We keep getting asked by small-boat owners for a way back aboard after a swim, so I'd like us to make a folding boarding ladder for the transom. It lives in salt water and sun, and gets climbed by wet people in bare feet. Think 20,000 a year, and it has to cost us no more than about 45 euros to make. It goes on the bolt pattern our boatbuilders already drill: two upright pairs of M6 holes, 48 mm apart within a pair and 232 mm from pair to pair. The transom is flat for 400 mm below the bolts, and the gelcoat mustn't get marked.

Four steps, no more than 300 mm apart, the lowest at least 750 mm below the top of the mounting. Each step should be at least 150 mm wide and 30 mm front to back, with 90 mm behind it for toes. Folded, it can't stand taller than 500 mm. It should also swing up at least 90 degrees from its working position, out of the water. I'd like it under 3 kg, because people fit these alone while hanging over the stern.

We'll rate it for a 136 kg climber. It must take 1,800 N on the middle of any step without staying bent. People also lean back and shove the bottom step toward the boat, with up to a third of their weight, and it should come back straight from that too. It mustn't fold up under someone climbing. When stowed it has to stay put under way, yet a tired swimmer must be able to free it from the water with one hand, 50 N at most.

## Design

**What a climber does to it**

A 136 kg climber weighs 1,335 N; a third of that is a 445 N shove on the bottom step. The shove is the hard case, because it has the whole ladder as its lever. Salt water calls for 316 stainless, with a yield of about 205 MPa when annealed. The rails need more, and are duplex 2205, which yields at about 450 MPa.

Two steps on each of two frames, 240 mm apart, fold the 900 mm ladder near its middle. The rails are 22 mm tube on 232 mm centres, to suit the hull bolts. The upper rails' tops bend back to pivots 23 mm off the hull.

**A joint that folds flat but hangs straight**

Both frames have the same width, so their rails must fold past each other front to back.

| Choice | Option | Result |
|---|---|---|
| Fold | One pin on the rails' front face, 11 mm off axis | Weight on the second step, 160 mm lower, swings the frame forward by atan(11/160) = 3.9°, off its stop |
| Fold | One frame inside the other | The outer frame's steps hit the inner rails |
| Fold | **Channel with two bolts on the rail axes** | Weight hangs in line; each bolt turns about 90° |
| Standoff | Bolted through the rail, 5.3 mm hole front and back | 113,500 Nmm × 10.7 / 3,450 mm⁴ = 352 MPa; about 393 with the climber's weight and a foot at one end of the tread, too near 450 |
| Standoff | **Strap clamped round the rail** | No hole; 245 MPa in bending |
| Upper rail | 316, 1.5 mm wall | 113,500 / 464 mm³ = 245 MPa: yields |
| Upper rail | 316, 2 mm wall | 113,500 / 577 mm³ = 197 MPa; about 220 with the weight and a foot at one end: yields |
| Upper rail | **Duplex 2205, 1.5 mm wall** | The same 245 MPa, against 450 |

The channel's bolts are 57 mm apart. Each rail runs 24.5 mm past its bolt. A shove toward the hull presses these tails against the front web, which stops the joint straight. The web's crown has the tube's own radius, so the tail lies in a cradle, and a welded cap keeps its end round. The web is 32 mm long; a rail folded to 90° needs it under 57 − 22 = 35 mm. The tails swing out through the open rear.

**Off the hull, with room for toes**

The climber stands 95 mm in front of the pivots, so his weight also presses the frame toward the boat. Two arms, 337 mm below the pivots, take this on rubber tips. With the shove added, they carry (445 × 847 + 1,335 × 95) / 337 = 1,495 N, about 750 N each. They sit just above the third step from the bottom, since the hinge fills the space below it.

The shove bends each upper rail most at its arm: 222.5 N × 510 mm = 113,500 Nmm. That is why the rail isn't drilled there. An M4 screw in the strap's front pushes the rail back into the arm's coped end. Slackened, it lets the standoff turn in for packing.

**Steps that are strong where they are flat**

Each rung is 30 × 13 mm under the tread and nearly round, 21 mm, at the rails. Flattening one tube to that outline would take 75 mm of circumference, or a 24 mm tube, too big to cope onto a 22 mm rail. Two pressed halves avoid this, and the trim die cuts their copes and holes. Their seams lie at half height, where downward bending is least. With welded ends, 1,800 N gives 1,800 × 210 / 8 = 47,000 Nmm, or 118 MPa at midspan.

A plastic tread straddles the rung, held by two screws from below.

**Pivots and stowing**

All six pivots use one bolt with a plain 7.9 mm shank, 30 mm long, because brackets and channels are both 30 mm wide. The locknut seats its washer on the shoulder and can't pinch the joint. Nylon washers keep the rails' sides from rubbing on the cheeks; in the bolt holes, stainless still turns on stainless. One bolt for every pivot, one tube diameter and press tools all serve the cost aim.

A clip stays on the left upper rail. Turned forward, it catches the folded lower rail 40 mm in front. Each hinge bolt's travel ends at 96°, so with the frame held at 184° neither joint can drop open.

**Pieces and how they are made**

| Piece | Material | Process and what it asks |
|---|---|---|
| Upper rail | Duplex 2205 tube, 1.5 mm wall | Draw-bent over a mandrel at 75 mm radius, 3.4 diameters; drilled in a jig |
| Lower rail | Duplex 2205 tube, 1.2 mm wall | Sawn and drilled |
| Arm | 316 tube, 1.5 mm wall | Sawn, drilled and coped |
| Rung halves | 316 sheet, 1.5 mm | Pressed and trimmed; blunt cope ends for welding |
| Bracket | 316 sheet, 2 mm | Progressive die; inside radius of one thickness |
| Hinge channel | 316 sheet, 3 mm | Blanked, pressed to a U, drilled in line |
| Collar | 316 sheet, 2 mm | Pressed to a U, drilled, tapped |
| Tail cap | 316 sheet, 2 mm | Blanked; 20.4 mm across, so it rests on the thin lower rail and its weld clears the web |
| Pivot bolt | 316 | Cold headed, thread rolled |
| Tread | PP | Injection moulded, with draft; five ribs along its top |
| Clip | PA6-GF30 | Injection moulded |
| Plug | LDPE | Injection moulded; its fins grip the bores of lower rail and arm alike |
| Standoff tip | EPDM | Compression moulded |

Bought: M6 locknuts and washers, nylon washers, M5 × 35 arm bolts with nuts and washers, 3.5 × 13 tapping screws, and M4 × 5 collar screws with a nylon locking patch. A screw that short can't stay tight by its own stretch.

**Order of assembly**

1. Weld the rung halves together, then the rungs between the rails, then the tail caps. The rungs' seams take 316L filler, all welds on the duplex rails 2209.
2. Polish and passivate both frames.
3. Put the collars on from the front, then the arms, cross bolts and collar screws; press in the plugs and push on the tips.
4. Bolt the channels to the upper frame, then the lower frame to the channels.
5. Add brackets, treads and clip.

**Check against the brief**

- **Hull bolts:** met; 6.6 mm holes at 48 mm, pairs 232 mm apart. The tips reach 867 + 24 − 530 + 13.5 = 375 mm below the upper bolts, within the flat 400 mm.
- **Reach:** met; the lowest tread is 870 mm below the brackets' top.
- **Steps:** met; four, 240 mm apart, 166 mm wide and 36 mm deep overall. About 21 mm of that depth is flat. Bare wet feet may slip on a smooth top, so five ribs, 1 mm high, run along it; wet grip needs a test.
- **Toe room:** met while the ladder hangs straight, 100 mm; missed at the bottom step under the full shove, which may bring it some 17 mm closer at the hinge alone. The rails' bending would add about 222.5 × 510² × 847 / (3 × 200,000 × 5,100) = 16 mm with 1.5 mm walls throughout; the lower rails' 1.2 mm walls add 222.5 × 400³ × (1 / 4,250 − 1 / 5,100) / (3 × 200,000) = 1 mm, so it is about 17 mm. Longer arms must tilt the ladder out; how far is to be worked out with the rails' bending and the plugs' load.
- **Folded height:** met, about 450 mm.
- **Swing up:** met with the ladder open, 100°, where the rails reach the upper hull bolts' heads; it has to be held there by hand. Folded, its feet reach the hull at about 87° if the transom rises more than 110 mm above the pivots. The boatbuilders must say whether theirs do; if so, the feet need rubber.
- **Mass:** met as modelled, about 2.85 kg against 3. With 316 rails, 2 mm thick above and 1.5 mm below, it would be 3.2 kg. Duplex saves 0.22 kg on the upper rails and 0.13 kg on the lower: 3.2 − 0.22 − 0.13 = 2.85 kg. That leaves 0.15 kg for the catch, the pin, the longer arms and the brackets' pads.
- **1,800 N on a step:** to be tested. Midspan is fine if the rails hold the rung's ends rigidly; with ends free to turn it would see 236 MPa, above 205. The bottom rung, where the rails end, lies between the two and must be worked out. The sharp corner where rung meets rail may reach yield.
- **Shove on the bottom step:** to be tested; the rails stand it by these sums, which leave out the hinge channels and brackets. 316 has no margin: with the climber's weight, an upper rail of 2 mm would reach 202 MPa, and a lower one of 1.5 mm about 206 MPa at its bolt hole. A foot at one end of the tread would take the upper rail to an estimated 220 MPa. A 2 mm lower wall would add another 0.2 kg. So the rails are duplex 2205, which yields at about 450 MPa; at 1.5 mm the upper ones see 220 × 577 / 464 = 274 MPa, and at 1.2 mm the lower ones about 206 × 220 / 202 × 464 / 387 = 269 MPa, but they cost more.
- **Not folding under a climber:** missed. The web stops the joint, but under the full shove it may go about 2.5° past straight. Only gravity holds the ladder open, so a wave can lift the lower frame. A self-closing catch must hold the tails on the web until a hand frees it; its place behind the tails, its spring and its release are to be worked out. The catch, the pull pin, the longer arms and the brackets' pads aren't modelled yet; all four hold up release.
- **Staying stowed, and freeing at 50 N:** staying stowed is missed; freeing is to be tested, and I estimate about 14 N to open the hook. The user must turn the clip forward before stowing. The clip only holds the two frames together; nothing but weight keeps the folded ladder against the hull. A pull pin in a bracket must lock the stowed ladder's rail; it stays in while the ladder unfolds. Its place between the rail and the hull bolts, what keeps it when pulled, the load that waves put on it, and how a swimmer reaches it and pulls it with 50 N at most are to be worked out.
- **Salt, sun and gelcoat:** gelcoat is missed at the brackets; the rest is to be tested. The rails drain, and the rungs all but a shallow puddle at each end; only rubber touches the hull below the brackets. The brackets themselves are bare steel on the gelcoat and need a pad, which isn't in the model yet. The black EPDM must be a non-marking grade, and the PP, PA6 and LDPE UV-stabilised ones.
- **45 euros:** not costed; the shared pivot bolt, single tube diameter and pressed parts serve it, but the duplex rails add to it, and the catch and the pin will too.

Three more weak spots: the collar screw has under three threads in the strap, so its patch needs a vibration test; the plugs under the rubber tips take the arms' thrust at about 8 MPa, close to what LDPE stands, and more with a foot at one end of the tread, so they must be of a harder plastic; and only the welding jig lines up the rung halves.

design.py (build123d, millimetres) builds the pieces and their assembly, and ends with product, the parts list, where each made piece names the folder of its shop programs. Its other words: bodies: what moves as one, the first standing still; joins: how the copies of a body hold; joints: a tree, each at 0 in the pose drawn; holds_by: the pair that keeps a setting, or hand, or load; stops: copies that meet at the end of a range; followers: pushed along until they touch; order: each copy with the way it comes from, and how far; show: about six seconds of the product at work; stands: false if it is held, hung or bolted down; mounted: what a wall, door or bench holds; limbs: a latch, tab or flap that bends as part of its piece; carries: the load of its use; yearly: how many are made in a year; spec: the ratings, loads, sizes and flows of such a product; turn: leaves its place by turning.

FILE: design.py
"""Folding four-step boarding ladder for a boat's transom. x runs along the steps, +y toward the hull."""
from math import atan, cos, degrees, radians, sin, sqrt

from build123d import *


# Frames; the weld beads are polished down and not drawn
TUBE = 22
WALL, LOWER_WALL = 1.5, 1.2  # the upper rails take the climber's whole leverage at the standoffs; both pairs are duplex
R = TUBE / 2
RAIL_X = 116
FIRST_STEP, STEP_PITCH = 20, 240
BEND_R = 75
HULL_Y = 118  # the brackets and both standoff tips lie in this plane, 100 behind the treads
PIVOT_Y, PIVOT_Z = HULL_Y - 23, 867
RAIL_PAST_PIVOT = 13
COPE_EAR = 5.5  # rungs and arms are coped to the rails, and end this far short of their axes

SEAM = 0.1  # root gap; the seams lie at half height, where a climber's weight neither stretches nor squeezes them
RUNG_D = 21  # at the rail
FLAT_L, FLAT_W, FLAT_H = 166, 30, 13
DRAIN_D, DRAIN_X = 4, 98  # underneath at both low ends; they also vent the welds

# Tread: a hard moulding that straddles the rung
TREAD_W, TREAD_H, TREAD_EDGE, TREAD_RIM, TREAD_END = 36, 18, 7, 2, 1.5
RIBS, RIB_L, RIB_W, RIB_H, RIB_PITCH, RIB_SLOPE = 5, 150, 2.5, 1, 4.5, 30  # along the flat top, for wet bare feet
TREAD_PLAY, PILOT_SPARE = 0.2, 0.6  # beside the rung and under the bosses; beyond each screw's tip
BOSS_D, BOSS_X, BOSS_HOLE, BOSS_PILOT = 7.2, 58, 7.6, 2.8  # two bosses reach down into the rung
SCREW_D, SCREW_L, SCREW_HOLE = 3.5, 13, 3.8  # a tapping screw from below draws each boss down
TOP_HOLES, BOTTOM_HOLES = [(BOSS_X, BOSS_HOLE)], [(BOSS_X, SCREW_HOLE), (DRAIN_X, DRAIN_D)]

# Pivots: the rails turn on plain shanks; each locknut seats on its bolt's shoulder, so it can't pinch them
GRIP = 30  # over the cheeks of brackets and hinges alike
BOLT_HOLE, SHANK_D, BOLT_D, BOLT_L = 8, 7.9, 6, 40
BOLT_ACROSS, BOLT_HEAD, BOLT_POINT, BOLT_PITCH = 11, 4.5, 0.6, 1
WASHER = (12, 6.4, 1.6)  # steel, under the nuts; outside, bore and thickness
THRUST_WASHER, HINGE_WASHER = (16, 8.4, 1.6), (14, 8.2, 0.5)  # nylon, between the rails and the cheeks

# Bracket
BRACKET_L, BRACKET_DEPTH, BRACKET_END = 65, 33, 16
BRACKET_T, BRACKET_BEND, BRACKET_CORNER = 2, 2, 4
BRACKET_IN = GRIP / 2 - BRACKET_T
BRACKET_HOLE = 8.2  # punched before the cheeks are folded
HULL_HOLE, HULL_PITCH = 6.6, 48  # ISO 273 medium holes for the installer's M6 hull bolts

# Hinge
HINGE_Z, HINGE_PITCH, HINGE_T = 448.5, 57, 3
UPPER_BOLT_Z, LOWER_BOLT_Z = HINGE_Z + HINGE_PITCH / 2, HINGE_Z - HINGE_PITCH / 2
WEB_L, WEB_FILLET, EAR_R, CHEEK_BACK = 32, 3, 8.5, 11
HINGE_IN = GRIP / 2 - HINGE_T  # each rail floats 0.5 either way between its washers
CRADLE = HINGE_IN**2 / R  # the web is half an ellipse whose crown has the tube's radius
TAIL = 24.5  # the tube beyond each hinge bolt, which stops in the cold-hardened web
CAP_D, CAP_T, CAP_DRAIN = 20.4, 2, 4  # a cap keeps each tail round under load; its weld lies on the tube's end, clear of the web
UPPER_END, LOWER_END = UPPER_BOLT_Z - TAIL, LOWER_BOLT_Z + TAIL

# Standoff: a strap round the rail, with the arm bolted between its ears
COLLAR_Z, COLLAR_L, COLLAR_T = 530, 32, 2
COLLAR_BACK, COLLAR_END, COLLAR_EAR, COLLAR_CORNER, COLLAR_FILLET = 6, 34, 22, 8, 1.5
COLLAR_GAP = 0.8  # in front of the rail: the screw pushes the rail back into the arm's cope, and needs no hole in it
CLAMP_D, CLAMP_PITCH = 4, 0.7  # slackened, it lets the standoff turn in over the step for packing
CLAMP_L = 5  # the thread's run-out under the head stays outside the strap when the screw is tight
ARM_BOLT_Y, ARM_BOLT_D, ARM_BOLT_L, ARM_HOLE = 24, 5, 35, 5.3  # a cross pin; its locknut only closes the ears on the arm
ARM_WASHER = (10, 5.3, 1)
TIP_D, TIP_L, TIP_EDGE, TIP_RIM = 27, 23, 3, 0.8
TIP_FLOOR, TIP_BORE = 4, 21.4  # stretched over the arm
TIP_RING, TIP_RING_PITCH = 0.4, 6  # two rings in the bore keep it on when wet

# Plug: one under each foot; two more keep the arms' ends from cutting the tips
PLUG_RIM = 2
PLUG_D, PLUG_L, PLUG_WALL, PLUG_DRAIN, PLUG_SLIT = 17, 12, 1.4, 3, 2
FIN_H, FIN_PITCH = 1.6, 3.2  # the slit shank springs three fins against the tube's bore, which is wider in the lower rails than in the arms
ARM_END = HULL_Y - TIP_FLOOR - PLUG_RIM

# Clip
CLIP_Z, CLIP_H, CLIP_REACH, CLIP_WALL, CLIP_LIP, CLIP_FLARE = 714, 11, 40, 3, 4.4, 2
HOOK_FLARE, HOOK_ANGLE = 6.5, 45  # the hook's lips lead in a rail that comes off centre
CLIP_WRAP, CLIP_MOUTH = 23, 19  # degrees that the C's jaws reach past the rail's middle, and the hook's opening
CLIP_PRESS, CLIP_SEAT = 0.6, 23  # the C's front jaw is drawn free, so far into the upper rail; the hook is loose round the lower rail
DRAFT = 0.6

UP = (Align.CENTER, Align.CENTER, Align.MIN)
DOWN = (Align.CENTER, Align.CENTER, Align.MAX)


def ring(wall=WALL):
    with BuildSketch() as section:
        Circle(R)
        Circle(R - wall, mode=Mode.SUBTRACT)
    return section.sketch


def cross_hole(y, z, d):
    """A drill's path right through, parallel to the steps."""
    return Solid.make_cylinder(d / 2, 2 * TUBE, Plane((-TUBE, y, z), z_dir=(1, 0, 0)))


def make_upper_rail():
    with BuildPart() as rail:
        with BuildLine(Plane.YZ):
            FilletPolyline((0, UPPER_END), (0, PIVOT_Z), (PIVOT_Y + RAIL_PAST_PIVOT, PIVOT_Z), radius=BEND_R)
        with BuildSketch(Plane.XY.offset(UPPER_END)):
            add(ring())
        sweep()
        add([cross_hole(0, UPPER_BOLT_Z, BOLT_HOLE), cross_hole(PIVOT_Y, PIVOT_Z, BOLT_HOLE)], mode=Mode.SUBTRACT)
    return rail.part


def make_lower_rail():
    with BuildPart() as rail:
        with BuildSketch(Plane.XY.offset(PLUG_RIM)):
            add(ring(LOWER_WALL))
        extrude(amount=LOWER_END - PLUG_RIM)
        add(cross_hole(0, LOWER_BOLT_Z, BOLT_HOLE), mode=Mode.SUBTRACT)
    return rail.part


def rung_form(inset=0, end=RAIL_X - COPE_EAR):
    """The rung's outside, or its bore: flat under the tread, running out to round at the rails."""
    with BuildPart() as form:
        with BuildSketch(Plane.YZ):
            SlotOverall(FLAT_W - 2 * inset, FLAT_H - 2 * inset)
        extrude(amount=FLAT_L / 2)
        with BuildLine(Plane.YZ.offset(RAIL_X - R)) as round_end:
            for start, arc in ((80, 20), (100, 160), (260, 20), (280, 160)):  # the flats taper into the short arcs
                CenterArc((0, 0), RUNG_D / 2 - inset, start, arc)
        add(Solid.make_loft([form.faces().sort_by(Axis.X)[-1].outer_wire(), round_end.wire()], ruled=True))
        extrude(form.faces().sort_by(Axis.X)[-1], amount=end - RAIL_X + R)
        mirror(about=Plane.YZ)
    return form.part


def rung_half(holes):
    """A trough, open side up, coped to the rails; holes: (distance from the middle, diameter) of each pair."""
    with BuildPart() as half:
        add(rung_form())
        add(rung_form(WALL), mode=Mode.SUBTRACT)
        split(bisect_by=Plane.XY.offset(-SEAM / 2), keep=Keep.BOTTOM)
        for x, d in [(RAIL_X, TUBE), *holes]:
            with GridLocations(2 * x, 0, 2, 1):
                Hole(d / 2)
    return half.part


def make_rung_top():
    return rung_half(TOP_HOLES)


def make_rung_bottom():
    return rung_half(BOTTOM_HOLES)


def tread_seat():
    """The groove for the rung, along the tread's underside."""
    with BuildSketch() as seat:
        Trapezoid(FLAT_W + 3 * TREAD_PLAY, (TREAD_H + FLAT_H) / 2, 89, align=(Align.CENTER, Align.MIN))
        fillet(seat.vertices().group_by(Axis.Y)[-1], FLAT_H / 2)
    return Plane.YZ * Pos(0, -TREAD_H / 2) * seat.sketch


def make_tread():
    with BuildPart() as tread:
        with BuildSketch(Plane.XY.offset(-TREAD_H / 2)):
            Rectangle(FLAT_L, TREAD_W)
        extrude(amount=TREAD_H, taper=1)
        fillet(tread.edges().filter_by(Axis.X).group_by(Axis.Z)[-1], TREAD_EDGE)
        fillet(tread.edges().filter_by(Axis.X).group_by(Axis.Z)[0], TREAD_RIM)
        fillet(tread.edges().filter_by(lambda e: abs(e.center().X) > 1), TREAD_END)
        extrude(tread_seat(), amount=FLAT_L, both=True, mode=Mode.SUBTRACT)
        with BuildSketch(Plane.XY.offset(FLAT_H / 2)), GridLocations(2 * BOSS_X, 0, 2, 1):
            Circle(BOSS_D / 2)
        extrude(amount=WALL + TREAD_PLAY - FLAT_H, taper=DRAFT)
        with BuildSketch(Plane.XY.offset(-FLAT_H / 2)), GridLocations(2 * BOSS_X, 0, 2, 1):
            Circle(BOSS_PILOT / 2)
        extrude(amount=SCREW_L + PILOT_SPARE, taper=DRAFT, mode=Mode.SUBTRACT)
        with BuildSketch(Plane.XY.offset(TREAD_H / 2)), GridLocations(0, RIB_PITCH, 1, RIBS):
            SlotOverall(RIB_L, RIB_W)
        extrude(amount=RIB_H, taper=RIB_SLOPE)
    return tread.part


def bracket_side():
    """The bracket from the side, with the hull at 0."""
    half = BRACKET_L / 2
    with BuildSketch() as side:
        with BuildLine():
            Polyline((BRACKET_END, half), (0, half), (0, -half), (BRACKET_END, -half))
            ThreePointArc((BRACKET_END, -half), (BRACKET_DEPTH, 0), (BRACKET_END, half))
        make_face()
        fillet(side.vertices().group_by(Axis.X)[-1], BRACKET_CORNER)
    return side.sketch


def make_bracket():
    with BuildPart() as bracket:
        with BuildSketch():
            with Locations((0, BRACKET_DEPTH)):
                RectangleRounded(2 * (BRACKET_IN + BRACKET_T), 2 * BRACKET_DEPTH, BRACKET_BEND + BRACKET_T)
            with Locations((0, BRACKET_DEPTH + BRACKET_T)):
                RectangleRounded(2 * BRACKET_IN, 2 * BRACKET_DEPTH, BRACKET_BEND, mode=Mode.SUBTRACT)
        extrude(amount=BRACKET_L, both=True)
        with BuildSketch(Plane.YZ):
            add(bracket_side())
        extrude(amount=TUBE, both=True, mode=Mode.INTERSECT)
        add(cross_hole(HULL_Y - PIVOT_Y, 0, BRACKET_HOLE), mode=Mode.SUBTRACT)
        with Locations(Plane.XZ), GridLocations(0, HULL_PITCH, 1, 2):
            Hole(HULL_HOLE / 2)
    return bracket.part


def hinge_form(outset=0):
    """The channel's inside, or its outside: a U that cradles the tails and deepens toward the bolts, so that the ears lie flat."""
    with BuildPart() as form:
        for z, deeper in ((0, 0), (WEB_L / 2, 0), (HINGE_PITCH / 2, EAR_R), (HINGE_PITCH, EAR_R)):
            with BuildSketch(Plane.XY.offset(z)), Locations((0, CRADLE - R - deeper)):
                Ellipse(HINGE_IN + outset, CRADLE + outset)
                Rectangle(2 * (HINGE_IN + outset), 2 * TUBE, align=(Align.CENTER, Align.MIN))
        loft(ruled=True)
        mirror(about=Plane.XY)
    return form.part


def make_hinge_channel():
    with BuildPart() as channel:
        add(hinge_form(HINGE_T))
        add(hinge_form(), mode=Mode.SUBTRACT)
        with BuildSketch(Plane.YZ) as side:
            with Locations((-EAR_R, 0)):
                RectangleRounded(EAR_R + CHEEK_BACK, HINGE_PITCH + 2 * EAR_R, EAR_R, align=(Align.MIN, Align.CENTER))
            Rectangle(TUBE, WEB_L, align=(Align.MAX, Align.CENTER))
            fillet(side.vertices().filter_by(lambda v: -R < v.X < 0 and abs(v.Y) < WEB_L / 2 + 0.1), WEB_FILLET)
        extrude(amount=TUBE, both=True, mode=Mode.INTERSECT)
        add([cross_hole(0, way * HINGE_PITCH / 2, BOLT_HOLE) for way in (-1, 1)], mode=Mode.SUBTRACT)
    return channel.part


def make_disc(d, hole, thickness):
    with BuildPart() as disc:
        Cylinder(d / 2, thickness, align=UP)
        Hole(hole / 2)
    return disc.part


def make_tail_cap():
    return make_disc(CAP_D, CAP_DRAIN, CAP_T)


def collar_form(outset=0):
    """The strap's inside, or its outside: a U round the front of the rail."""
    with BuildPart() as form:
        with BuildSketch(), Locations((0, -COLLAR_GAP)):
            Circle(R + outset)
            Rectangle(TUBE + 2 * outset, 2 * COLLAR_END, align=(Align.CENTER, Align.MIN))
        extrude(amount=COLLAR_L, both=True)
    return form.part


def make_collar():
    with BuildPart() as collar:
        add(collar_form(COLLAR_T))
        add(collar_form(), mode=Mode.SUBTRACT)
        with BuildSketch(Plane.YZ) as side:
            RectangleRounded(2 * COLLAR_END, COLLAR_EAR, COLLAR_CORNER)
            with Locations((COLLAR_BACK, 0)):
                Rectangle(2 * COLLAR_END, COLLAR_L, align=(Align.MAX, Align.CENTER))
            fillet(side.vertices().filter_by(lambda v: abs(v.X - COLLAR_BACK) < 0.1), COLLAR_FILLET)
        extrude(amount=TUBE, both=True, mode=Mode.INTERSECT)
        add(cross_hole(ARM_BOLT_Y, 0, ARM_HOLE), mode=Mode.SUBTRACT)
        with BuildSketch(Plane.XZ):
            Circle(CLAMP_D / 2)
        extrude(amount=TUBE, mode=Mode.SUBTRACT)
    return collar.part


def make_standoff_arm():
    with BuildPart() as arm:
        with BuildSketch(Plane.XZ.offset(-ARM_END)):
            add(ring())
        extrude(amount=ARM_END - COPE_EAR)
        Cylinder(R, 2 * TUBE, mode=Mode.SUBTRACT)
        add(cross_hole(ARM_BOLT_Y, 0, ARM_HOLE), mode=Mode.SUBTRACT)
    return arm.part


def make_standoff_tip():
    with BuildPart() as tip:
        Cylinder(TIP_D / 2, TIP_L, align=UP)
        fillet(tip.edges().sort_by(Axis.Z)[0], TIP_EDGE)
        with Locations((0, 0, TIP_L)):
            Hole(TIP_BORE / 2, TIP_L - TIP_FLOOR)
        fillet(tip.edges().group_by(Axis.Z)[-1], TIP_RIM)
        with Locations([(0, 0, TIP_L - n * TIP_RING_PITCH) for n in (1, 2)]):
            Torus(TIP_BORE / 2 + TIP_RING, 2 * TIP_RING)
    return tip.part


def make_plug():
    with BuildPart() as plug:
        Cylinder(R, PLUG_RIM, align=DOWN)
        fillet(plug.edges().sort_by(Axis.Z)[0], 1.2)
        Cylinder(PLUG_D / 2, PLUG_L, align=UP)
        with BuildSketch(Plane.XZ):
            with Locations([(PLUG_D / 2, n * FIN_PITCH) for n in (1, 2, 3)]):
                Polygon((0, -0.4), (FIN_H, -0.3), (FIN_H, 0.2), (0, 0.8), align=None)
        revolve()
        with BuildSketch(Plane.XY.offset(PLUG_L)):
            Circle(PLUG_D / 2 - PLUG_WALL)
            Rectangle(TUBE, PLUG_SLIT)
        extrude(amount=-PLUG_L, taper=DRAFT, mode=Mode.SUBTRACT)
        Hole(PLUG_DRAIN / 2)
    return plug.part


def make_clip():
    """A C that stays on the upper rail, a spine, and a hook that catches the folded lower rail."""
    seat, lip = CLIP_SEAT / 2, CLIP_LIP / 2
    hook_x = CLIP_MOUTH - seat + lip
    hook_y = sqrt((seat + lip) ** 2 - hook_x**2)
    with BuildPart() as clip:
        with BuildSketch() as shape:
            for side, grip in ((1, R), (-1, R - CLIP_PRESS)):
                jaw_x, jaw_y = (grip + lip) * sin(radians(CLIP_WRAP)), (grip + lip) * cos(radians(CLIP_WRAP))
                with BuildSketch(mode=Mode.PRIVATE) as jaw:
                    Circle(grip + CLIP_WALL)
                    Polygon((0, 0), (-TUBE, 0), (-TUBE, side * TUBE), (2 * jaw_x, 2 * side * jaw_y), align=None, mode=Mode.INTERSECT)
                    with Locations(Location((jaw_x, side * jaw_y), side * 25)), Locations((CLIP_FLARE / 2, 0)):
                        SlotCenterToCenter(CLIP_FLARE, CLIP_LIP)
                    Circle(grip, mode=Mode.SUBTRACT)
                add(Pos(grip - R, 0) * jaw.sketch)
            with Locations((seat - R, CLIP_REACH)):
                Circle(seat + CLIP_WALL)
                Polygon((0, 0), (2 * hook_x, 2 * hook_y), (-TUBE, TUBE), (-TUBE, 0), align=None, mode=Mode.SUBTRACT)
                for x, angle in ((hook_x, 90 - HOOK_ANGLE), (-seat - lip, 90 + HOOK_ANGLE)):
                    with Locations(Location((x, hook_y), angle)), Locations((HOOK_FLARE / 2, 0)):
                        SlotCenterToCenter(HOOK_FLARE, CLIP_LIP)
                Circle(seat, mode=Mode.SUBTRACT)
            with Locations((-R - CLIP_WALL, 0)):
                Rectangle(CLIP_WALL, CLIP_REACH + hook_y, align=Align.MIN)
            fillet(shape.vertices().filter_by(lambda v: abs(v.X + R) < 0.01 and 1 < v.Y < CLIP_REACH - 1), 0.6)
        extrude(amount=CLIP_H / 2, both=True, taper=DRAFT)
    return clip.part


def hexagon(across, height):
    with BuildPart() as head:
        Cylinder(0.58 * across, height, align=UP)
        chamfer(head.edges().filter_by(GeomType.CIRCLE), 0.07 * across)
        with BuildSketch():
            RegularPolygon(across / 2, 6, major_radius=False)
        extrude(amount=height, mode=Mode.INTERSECT)
    return head.part


def make_pivot_bolt():
    with BuildPart() as bolt:
        add(hexagon(BOLT_ACROSS, BOLT_HEAD))
        Cylinder(SHANK_D / 2, GRIP, align=DOWN)
        Cylinder(BOLT_D / 2, BOLT_L, align=DOWN)
        chamfer(bolt.edges().sort_by(Axis.Z)[0], BOLT_POINT)
    return bolt.part


def make_locknut(d, across, body, height):
    with BuildPart() as nut:
        add(hexagon(across, body))
        Cylinder(0.47 * across, height, align=UP)
        fillet(nut.edges().sort_by(Axis.Z)[-1], 0.7)
        Hole(d / 2)
    return nut.part


def make_arm_bolt(head_d=8.5, head=5, key=4):
    with BuildPart() as bolt:
        Cylinder(head_d / 2, head, align=UP)
        chamfer(bolt.edges().sort_by(Axis.Z)[-1], 0.4)
        Cylinder(ARM_BOLT_D / 2, ARM_BOLT_L, align=DOWN)
        with BuildSketch(Plane.XY.offset(head)):
            RegularPolygon(key / 2, 6, major_radius=False)
        extrude(amount=-head / 2, mode=Mode.SUBTRACT)
    return bolt.part


def make_collar_screw(head_d=7.6, head=2.2, key=2.5):
    with BuildPart() as screw:
        Cylinder(head_d / 2, head, align=UP)
        fillet(screw.edges().sort_by(Axis.Z)[-1], head - 0.3)
        Cylinder(CLAMP_D / 2, CLAMP_L, align=DOWN)
        chamfer(screw.edges().sort_by(Axis.Z)[0], 0.45)
        with BuildSketch(Plane.XY.offset(head)):
            RegularPolygon(key / 2, 6, major_radius=False)
        extrude(amount=-0.6 * head, mode=Mode.SUBTRACT)
    return screw.part


def make_tread_screw(head_d=6.6, head=2.9, point=2.8):
    with BuildPart() as screw:
        Cylinder(head_d / 2, head, align=UP)
        fillet(screw.edges().sort_by(Axis.Z)[-1], head / 2)
        Cylinder(SCREW_D / 2, SCREW_L - point, align=DOWN)
        with Locations((0, 0, -SCREW_L)):
            Cone(SCREW_D / 10, SCREW_D / 2, point, align=UP)
        with Locations((0, 0, head)):
            for turn in (0, 90):
                Box(head_d / 2, 0.8, head / 2, rotation=(0, 0, turn), align=DOWN, mode=Mode.SUBTRACT)
    return screw.part


def outboard(y, z):
    """A cross bolt's place on the left and the right rail, with its z pointing outboard."""
    return [Pos(side * RAIL_X, y, z) * Rot(0, side * 90, 0) for side in (-1, 1)]


if __name__ == "__main__":
    upper_rail, lower_rail, rung_top, rung_bottom = make_upper_rail(), make_lower_rail(), make_rung_top(), make_rung_bottom()
    bracket, channel, cap, clip, plug = make_bracket(), make_hinge_channel(), make_tail_cap(), make_clip(), make_plug()
    tread, collar, arm, tip = make_tread(), make_collar(), make_standoff_arm(), make_standoff_tip()
    bolt, nut, tread_screw = make_pivot_bolt(), make_locknut(BOLT_D, 10, 5.2, 7), make_tread_screw()
    arm_bolt, arm_nut, collar_screw = make_arm_bolt(), make_locknut(ARM_BOLT_D, 8, 4.7, 6.2), make_collar_screw()
    washer, thrust_washer, hinge_washer, arm_washer = (make_disc(*size) for size in (WASHER, THRUST_WASHER, HINGE_WASHER, ARM_WASHER))
    flip, forward = Rot(180, 0, 0), Rot(90, 0, 0)
    rails = [Pos(side * RAIL_X, 0, 0) for side in (-1, 1)]
    collars = [r * Pos(0, 0, COLLAR_Z) for r in rails]
    steps = [Pos(0, 0, FIRST_STEP + i * STEP_PITCH) for i in range(4)]
    arm_pins = outboard(ARM_BOLT_Y, COLLAR_Z)
    tops, knees = outboard(PIVOT_Y, PIVOT_Z), outboard(0, UPPER_BOLT_Z) + outboard(0, LOWER_BOLT_Z)

    assembly = Compound(children=[
        *[r * Pos(0, HULL_Y, PIVOT_Z) * Rot(0, 0, 180) * bracket for r in rails],  # Bracket
        *[r * upper_rail for r in rails],  # Upper rail
        *[r * lower_rail for r in rails],  # Lower rail
        *[r * Pos(0, 0, z) * cap for z in (LOWER_END, UPPER_END - CAP_T) for r in rails],  # Tail cap
        *[s * flip * rung_top for s in steps],  # Rung top
        *[s * rung_bottom for s in steps],  # Rung bottom
        *[s * tread for s in steps],  # Tread
        *[s * Pos(side * BOSS_X, 0, -FLAT_H / 2) * flip * tread_screw for s in steps for side in (-1, 1)],  # Tread screw
        *[r * Pos(0, 0, HINGE_Z) * channel for r in rails],  # Hinge channel
        *[c * collar for c in collars],  # Collar
        *[c * forward * Pos(0, 0, R + CLAMP_L) * collar_screw for c in collars],  # Collar screw
        *[c * arm for c in collars],  # Standoff arm
        *[c * Pos(0, HULL_Y, 0) * forward * tip for c in collars],  # Standoff tip
        *[p * Pos(0, 0, R + COLLAR_T) * arm_bolt for p in arm_pins],  # Arm bolt
        *[p * flip * Pos(0, 0, R + COLLAR_T) * arm_washer for p in arm_pins],  # Arm washer
        *[p * flip * Pos(0, 0, R + COLLAR_T + ARM_WASHER[2]) * arm_nut for p in arm_pins],  # Arm nut
        rails[0] * Pos(0, 0, CLIP_Z) * clip,  # Clip-1
        *[r * Pos(0, 0, PLUG_RIM) * plug for r in rails],  # Plug
        *[c * Pos(0, ARM_END, 0) * forward * plug for c in collars],  # Plug
        *[p * Pos(0, 0, GRIP / 2) * bolt for p in tops + knees],  # Pivot bolt
        *[p * way * Pos(0, 0, BRACKET_IN - THRUST_WASHER[2]) * thrust_washer for p in tops for way in (Pos(), flip)],  # Thrust washer
        *[p * way * Pos(0, 0, (R + HINGE_IN - HINGE_WASHER[2]) / 2) * hinge_washer for p in knees for way in (Pos(), flip)],  # Hinge washer
        *[p * flip * Pos(0, 0, GRIP / 2) * washer for p in tops + knees],  # Washer
        *[p * flip * Pos(0, 0, GRIP / 2 + WASHER[2]) * nut for p in tops + knees],  # Pivot nut
    ])


LEFT, RIGHT, FRONT, REAR, BELOW, ABOVE = [-1, 0, 0], [1, 0, 0], [0, -1, 0], [0, 1, 0], [0, 0, -1], [0, 0, 1]
SWING = [0, 100]  # from the tips on the hull to the rails on the heads of the installer's upper hull bolts
KNEE = [0, 96]  # from the tail on the web to the rail on the web's edge

STOWED = 90 + round(degrees(atan((HINGE_PITCH - CLIP_REACH) / (CLIP_Z - UPPER_BOLT_Z))), 1)
CLIP_FORWARD = 180 + round(degrees(atan((CLIP_SEAT - TUBE) / 2 / CLIP_REACH)), 1)
CLIP_SLIDE = [int(COLLAR_Z + (COLLAR_L + CLIP_H) / 2 - CLIP_Z), 17]  # from the collar to the top rung
HOOK_ROOT = (-5, CLIP_REACH - 12)
RUNG = ("Rung top", "Rung bottom")
ARM_PIN = ("Arm bolt", "Arm washer", "Arm nut")


def made(folder, material="stainless steel 316", finish="polished stainless steel", **more):
    return {"folder": folder, "material": material, "finish": finish, **more}


def bought(name, material="stainless steel 316", finish="stainless steel"):
    return {"bought": name, "material": material, "finish": finish}


def copies(name, *numbers):
    return [f"{name}-{n}" for n in numbers]


def pivot_parts(*numbers):
    return copies("Pivot bolt", *numbers) + copies("Washer", *numbers) + copies("Pivot nut", *numbers)


def put(names, way, travel=60):
    return {"put": names, "from": way, "travel": travel}


def bolt_up(n, bolt="Pivot bolt", washer="Washer", nut="Pivot nut"):
    """Fits cross bolt n: odd ones on the left rail, even ones on the right."""
    out, inboard = (LEFT, RIGHT) if n % 2 else (RIGHT, LEFT)
    return [put([f"{bolt}-{n}"], out), put([f"{washer}-{n}"], inboard, 15), put([f"{nut}-{n}"], inboard, 15)]


product = {
    "name": "Folding boat ladder",
    "yearly": 20000,
    "pieces": {
        "Bracket": made("bracket"),
        "Upper rail": made("upper_rail", "stainless steel 2205"),
        "Lower rail": made("lower_rail", "stainless steel 2205"),
        "Tail cap": made("tail_cap"),
        "Rung top": made("rung_top"),
        "Rung bottom": made("rung_bottom"),
        "Tread": made("tread", "PP", "black plastic"),
        "Hinge channel": made("hinge_channel"),
        "Collar": made("collar"),
        "Standoff arm": made("standoff_arm", finish="brushed stainless steel"),
        "Standoff tip": made("standoff_tip", "rubber EPDM", "black rubber"),
        "Clip": made("clip", "PA6-GF30", "black plastic"),
        "Plug": made("plug", "LDPE", "black plastic", flexible=True),
        "Pivot bolt": made("pivot_bolt", finish="stainless steel",
                           threads=[{"male": True, "d": BOLT_D, "pitch": BOLT_PITCH, "from": [0, 0, -BOLT_L], "to": [0, 0, -GRIP - BOLT_PITCH]}]),
        "Pivot nut": bought(f"ISO10511 M{BOLT_D}"),
        "Washer": bought(f"ISO7089 M{BOLT_D}"),
        "Thrust washer": bought(f"NYLON M{BOLT_HOLE}", "PA6", "black plastic"),
        "Hinge washer": bought("nylon washer {1} x {0} x {2}".format(*HINGE_WASHER), "PA6", "black plastic"),
        "Arm bolt": bought(f"ISO4762 M{ARM_BOLT_D}x{ARM_BOLT_L}"),
        "Arm nut": bought(f"ISO10511 M{ARM_BOLT_D}"),
        "Arm washer": bought(f"ISO7089 M{ARM_BOLT_D}"),
        # too short to stay tight by its stretch; the patch covers the whole thread, and still grips after it has been slackened
        "Collar screw": bought(f"ISO7380 M{CLAMP_D}x{CLAMP_L} with nylon thread lock patch DIN 267-28"),
        "Tread screw": bought(f"TAPPING {SCREW_D}x{SCREW_L}"),
    },
    "bodies": {
        "brackets": copies("Bracket", 1, 2) + copies("Thrust washer", 1, 2, 3, 4) + pivot_parts(1, 2),
        "upper frame": copies("Tread screw", 5, 6, 7, 8) + [c for name in (*RUNG, "Tread", "Tail cap", "Plug") for c in copies(name, 3, 4)] + [
            c for name in ("Upper rail", "Collar", "Collar screw", "Standoff arm", "Standoff tip", *ARM_PIN) for c in copies(name, 1, 2)],
        "channels": copies("Hinge channel", 1, 2) + pivot_parts(3, 4, 5, 6) + copies("Hinge washer", *range(1, 9)),
        "lower frame": copies("Tread screw", 1, 2, 3, 4) + [
            c for name in ("Lower rail", *RUNG, "Tread", "Tail cap", "Plug") for c in copies(name, 1, 2)],
        "clip": ["Clip-1"],
    },
    "joins": [  # all welds are TIG: the rungs' seams with 316L filler, those on the duplex rails with 2209
        *[[f"Rung top-{step}", f"Rung bottom-{step}", "weld"] for step in (1, 2, 3, 4)],
        *[[f"{half}-{step}", f"{'Lower' if step < 3 else 'Upper'} rail-{n}", "weld"] for half in RUNG for step in (1, 2, 3, 4) for n in (1, 2)],
        *[[f"Tail cap-{n + k}", f"{rail}-{n}", "weld"] for k, rail in ((0, "Lower rail"), (2, "Upper rail")) for n in (1, 2)],
        *[[f"Standoff tip-{n}", f"Standoff arm-{n}", "press"] for n in (1, 2)],
        *[[f"Plug-{n + k}", f"{tube}-{n}", "press"] for k, tube in ((0, "Lower rail"), (2, "Standoff arm")) for n in (1, 2)],
        ["Clip-1", "Upper rail-1", "snap"],
    ],
    "joints": [
        {"name": "swing", "type": "hinge", "on": "brackets", "moves": "upper frame", "at": [0, PIVOT_Y, PIVOT_Z], "axis": LEFT,
         "range": SWING, "holds_by": "hand"},  # it falls back until the tips lie on the hull, which is the stop at 0
        # link and fold fall open under their weight; folded, the clip's hook holds them both
        {"name": "link", "type": "hinge", "on": "upper frame", "moves": "channels", "at": [0, 0, UPPER_BOLT_Z], "axis": LEFT,
         "range": KNEE, "holds_by": "hand"},
        {"name": "fold", "type": "hinge", "on": "channels", "moves": "lower frame", "at": [0, 0, LOWER_BOLT_Z], "axis": LEFT,
         "range": KNEE, "holds_by": "hand"},
        {"name": "clip", "type": "turn-slide", "on": "upper frame", "moves": "clip", "at": [-RAIL_X, 0, CLIP_Z], "axis": ABOVE,
         "range": {"slide": CLIP_SLIDE, "turn": [0, 360]}, "holds_by": ["Clip-1", "Upper rail-1"]},
    ],
    # hook and jaw bend all along their arcs, and not about one root
    "limbs": [{"name": "hook", "of": "Clip-1", "box": [[HOOK_ROOT[0], CLIP_REACH - TUBE, -CLIP_H], [TUBE, CLIP_REACH + TUBE, CLIP_H]],
               "at": [HOOK_ROOT[0] - RAIL_X, HOOK_ROOT[1], CLIP_Z], "axis": BELOW, "range": [0, 10.5]},
              {"name": "jaw", "of": "Clip-1", "box": [[-TUBE, -TUBE, -CLIP_H], [TUBE, -1, CLIP_H]],
               "at": [-R - CLIP_WALL / 2 - RAIL_X, -1, CLIP_Z], "axis": BELOW, "range": [0, 7]}],
    "followers": [{"joint": "hook", "between": ["hook", "Lower rail-1"], "toward": -1}, {"joint": "jaw", "between": ["jaw", "Upper rail-1"], "toward": -1}],
    "stops": [
        *[{"joint": "link", "at": at, "between": [f"Hinge channel-{n}", f"Upper rail-{n}"]} for at in KNEE for n in (1, 2)],
        *[{"joint": "fold", "at": at, "between": [f"Lower rail-{n}", f"Hinge channel-{n}"]} for at in KNEE for n in (1, 2)],
        *[{"joint": "clip.slide", "at": at, "between": ["Clip-1", on]} for at, on in zip(CLIP_SLIDE, ("Collar-1", "Rung bottom-4"))],
    ],
    "order": [  # each frame is welded in the same jig, then polished and passivated before the rest goes on
        *[{"group": f"rung {n}", "steps": [{"put": [f"Rung bottom-{n}"]}, put([f"Rung top-{n}"], ABOVE)]} for n in (1, 2, 3, 4)],
        {"group": "lower frame", "steps": [
            {"put": ["Lower rail-1"]}, put(["@rung 1"], RIGHT), put(["@rung 2"], RIGHT), put(["Lower rail-2"], RIGHT),
            put(copies("Tail cap", 1, 2), ABOVE), put(copies("Plug", 1, 2), BELOW)]},
        {"put": ["Upper rail-1"]}, put(["@rung 3"], RIGHT), put(["@rung 4"], RIGHT), put(["Upper rail-2"], RIGHT), put(copies("Tail cap", 3, 4), BELOW),
        put(copies("Collar", 1, 2), FRONT), put(copies("Standoff arm", 1, 2), REAR), *bolt_up(1, *ARM_PIN), *bolt_up(2, *ARM_PIN),
        put(copies("Collar screw", 1, 2), FRONT), put(copies("Plug", 3, 4), REAR), put(copies("Standoff tip", 1, 2), REAR),
        put(copies("Hinge channel", 1, 2), FRONT), put(copies("Hinge washer", 1, 2, 3, 4), REAR), *bolt_up(3), *bolt_up(4),
        put(["@lower frame"], REAR), put(copies("Hinge washer", 5, 6, 7, 8), REAR), *bolt_up(5), *bolt_up(6),
        put(copies("Bracket", 1, 2), REAR), put(copies("Thrust washer", 1, 2, 3, 4), FRONT), *bolt_up(1), *bolt_up(2),
        put(copies("Tread", 1, 2, 3, 4), ABOVE), put(copies("Tread screw", *range(1, 9)), BELOW, 20), put(["Clip-1"], LEFT),
    ],
    "show": [
        {"move": {"clip.turn": CLIP_FORWARD}, "seconds": 0.7},
        {"move": {"link": 90, "fold": STOWED - 6}, "seconds": 1.6},
        {"move": {"fold": STOWED}, "seconds": 0.6},
        {"move": {"swing": 40}, "seconds": 0.7},
        {"move": {"swing": 0}, "seconds": 0.7},
        {"move": {"fold": STOWED - 6}, "seconds": 0.5},
        {"move": {"link": 0, "fold": 0}, "seconds": 1.4},
    ],
    "carries": [{"on": ["Tread-1"], "newtons": 1335}],  # a climber of 136 kg
    "spec": {"size": [None, None, 900], "grams": 2850, "mates": [["Bracket-1", f"holes {HULL_PITCH}"]],
             "loads": [{"on": "Tread-4", "newtons": 1800, "way": BELOW},  # the proof load on a step
                       {"on": "Tread-1", "newtons": 445, "way": REAR}]},  # the foot of a climber who leans back
    "stands": False,
    "mounted": copies("Bracket", 1, 2),  # the tips only bear on the hull
}
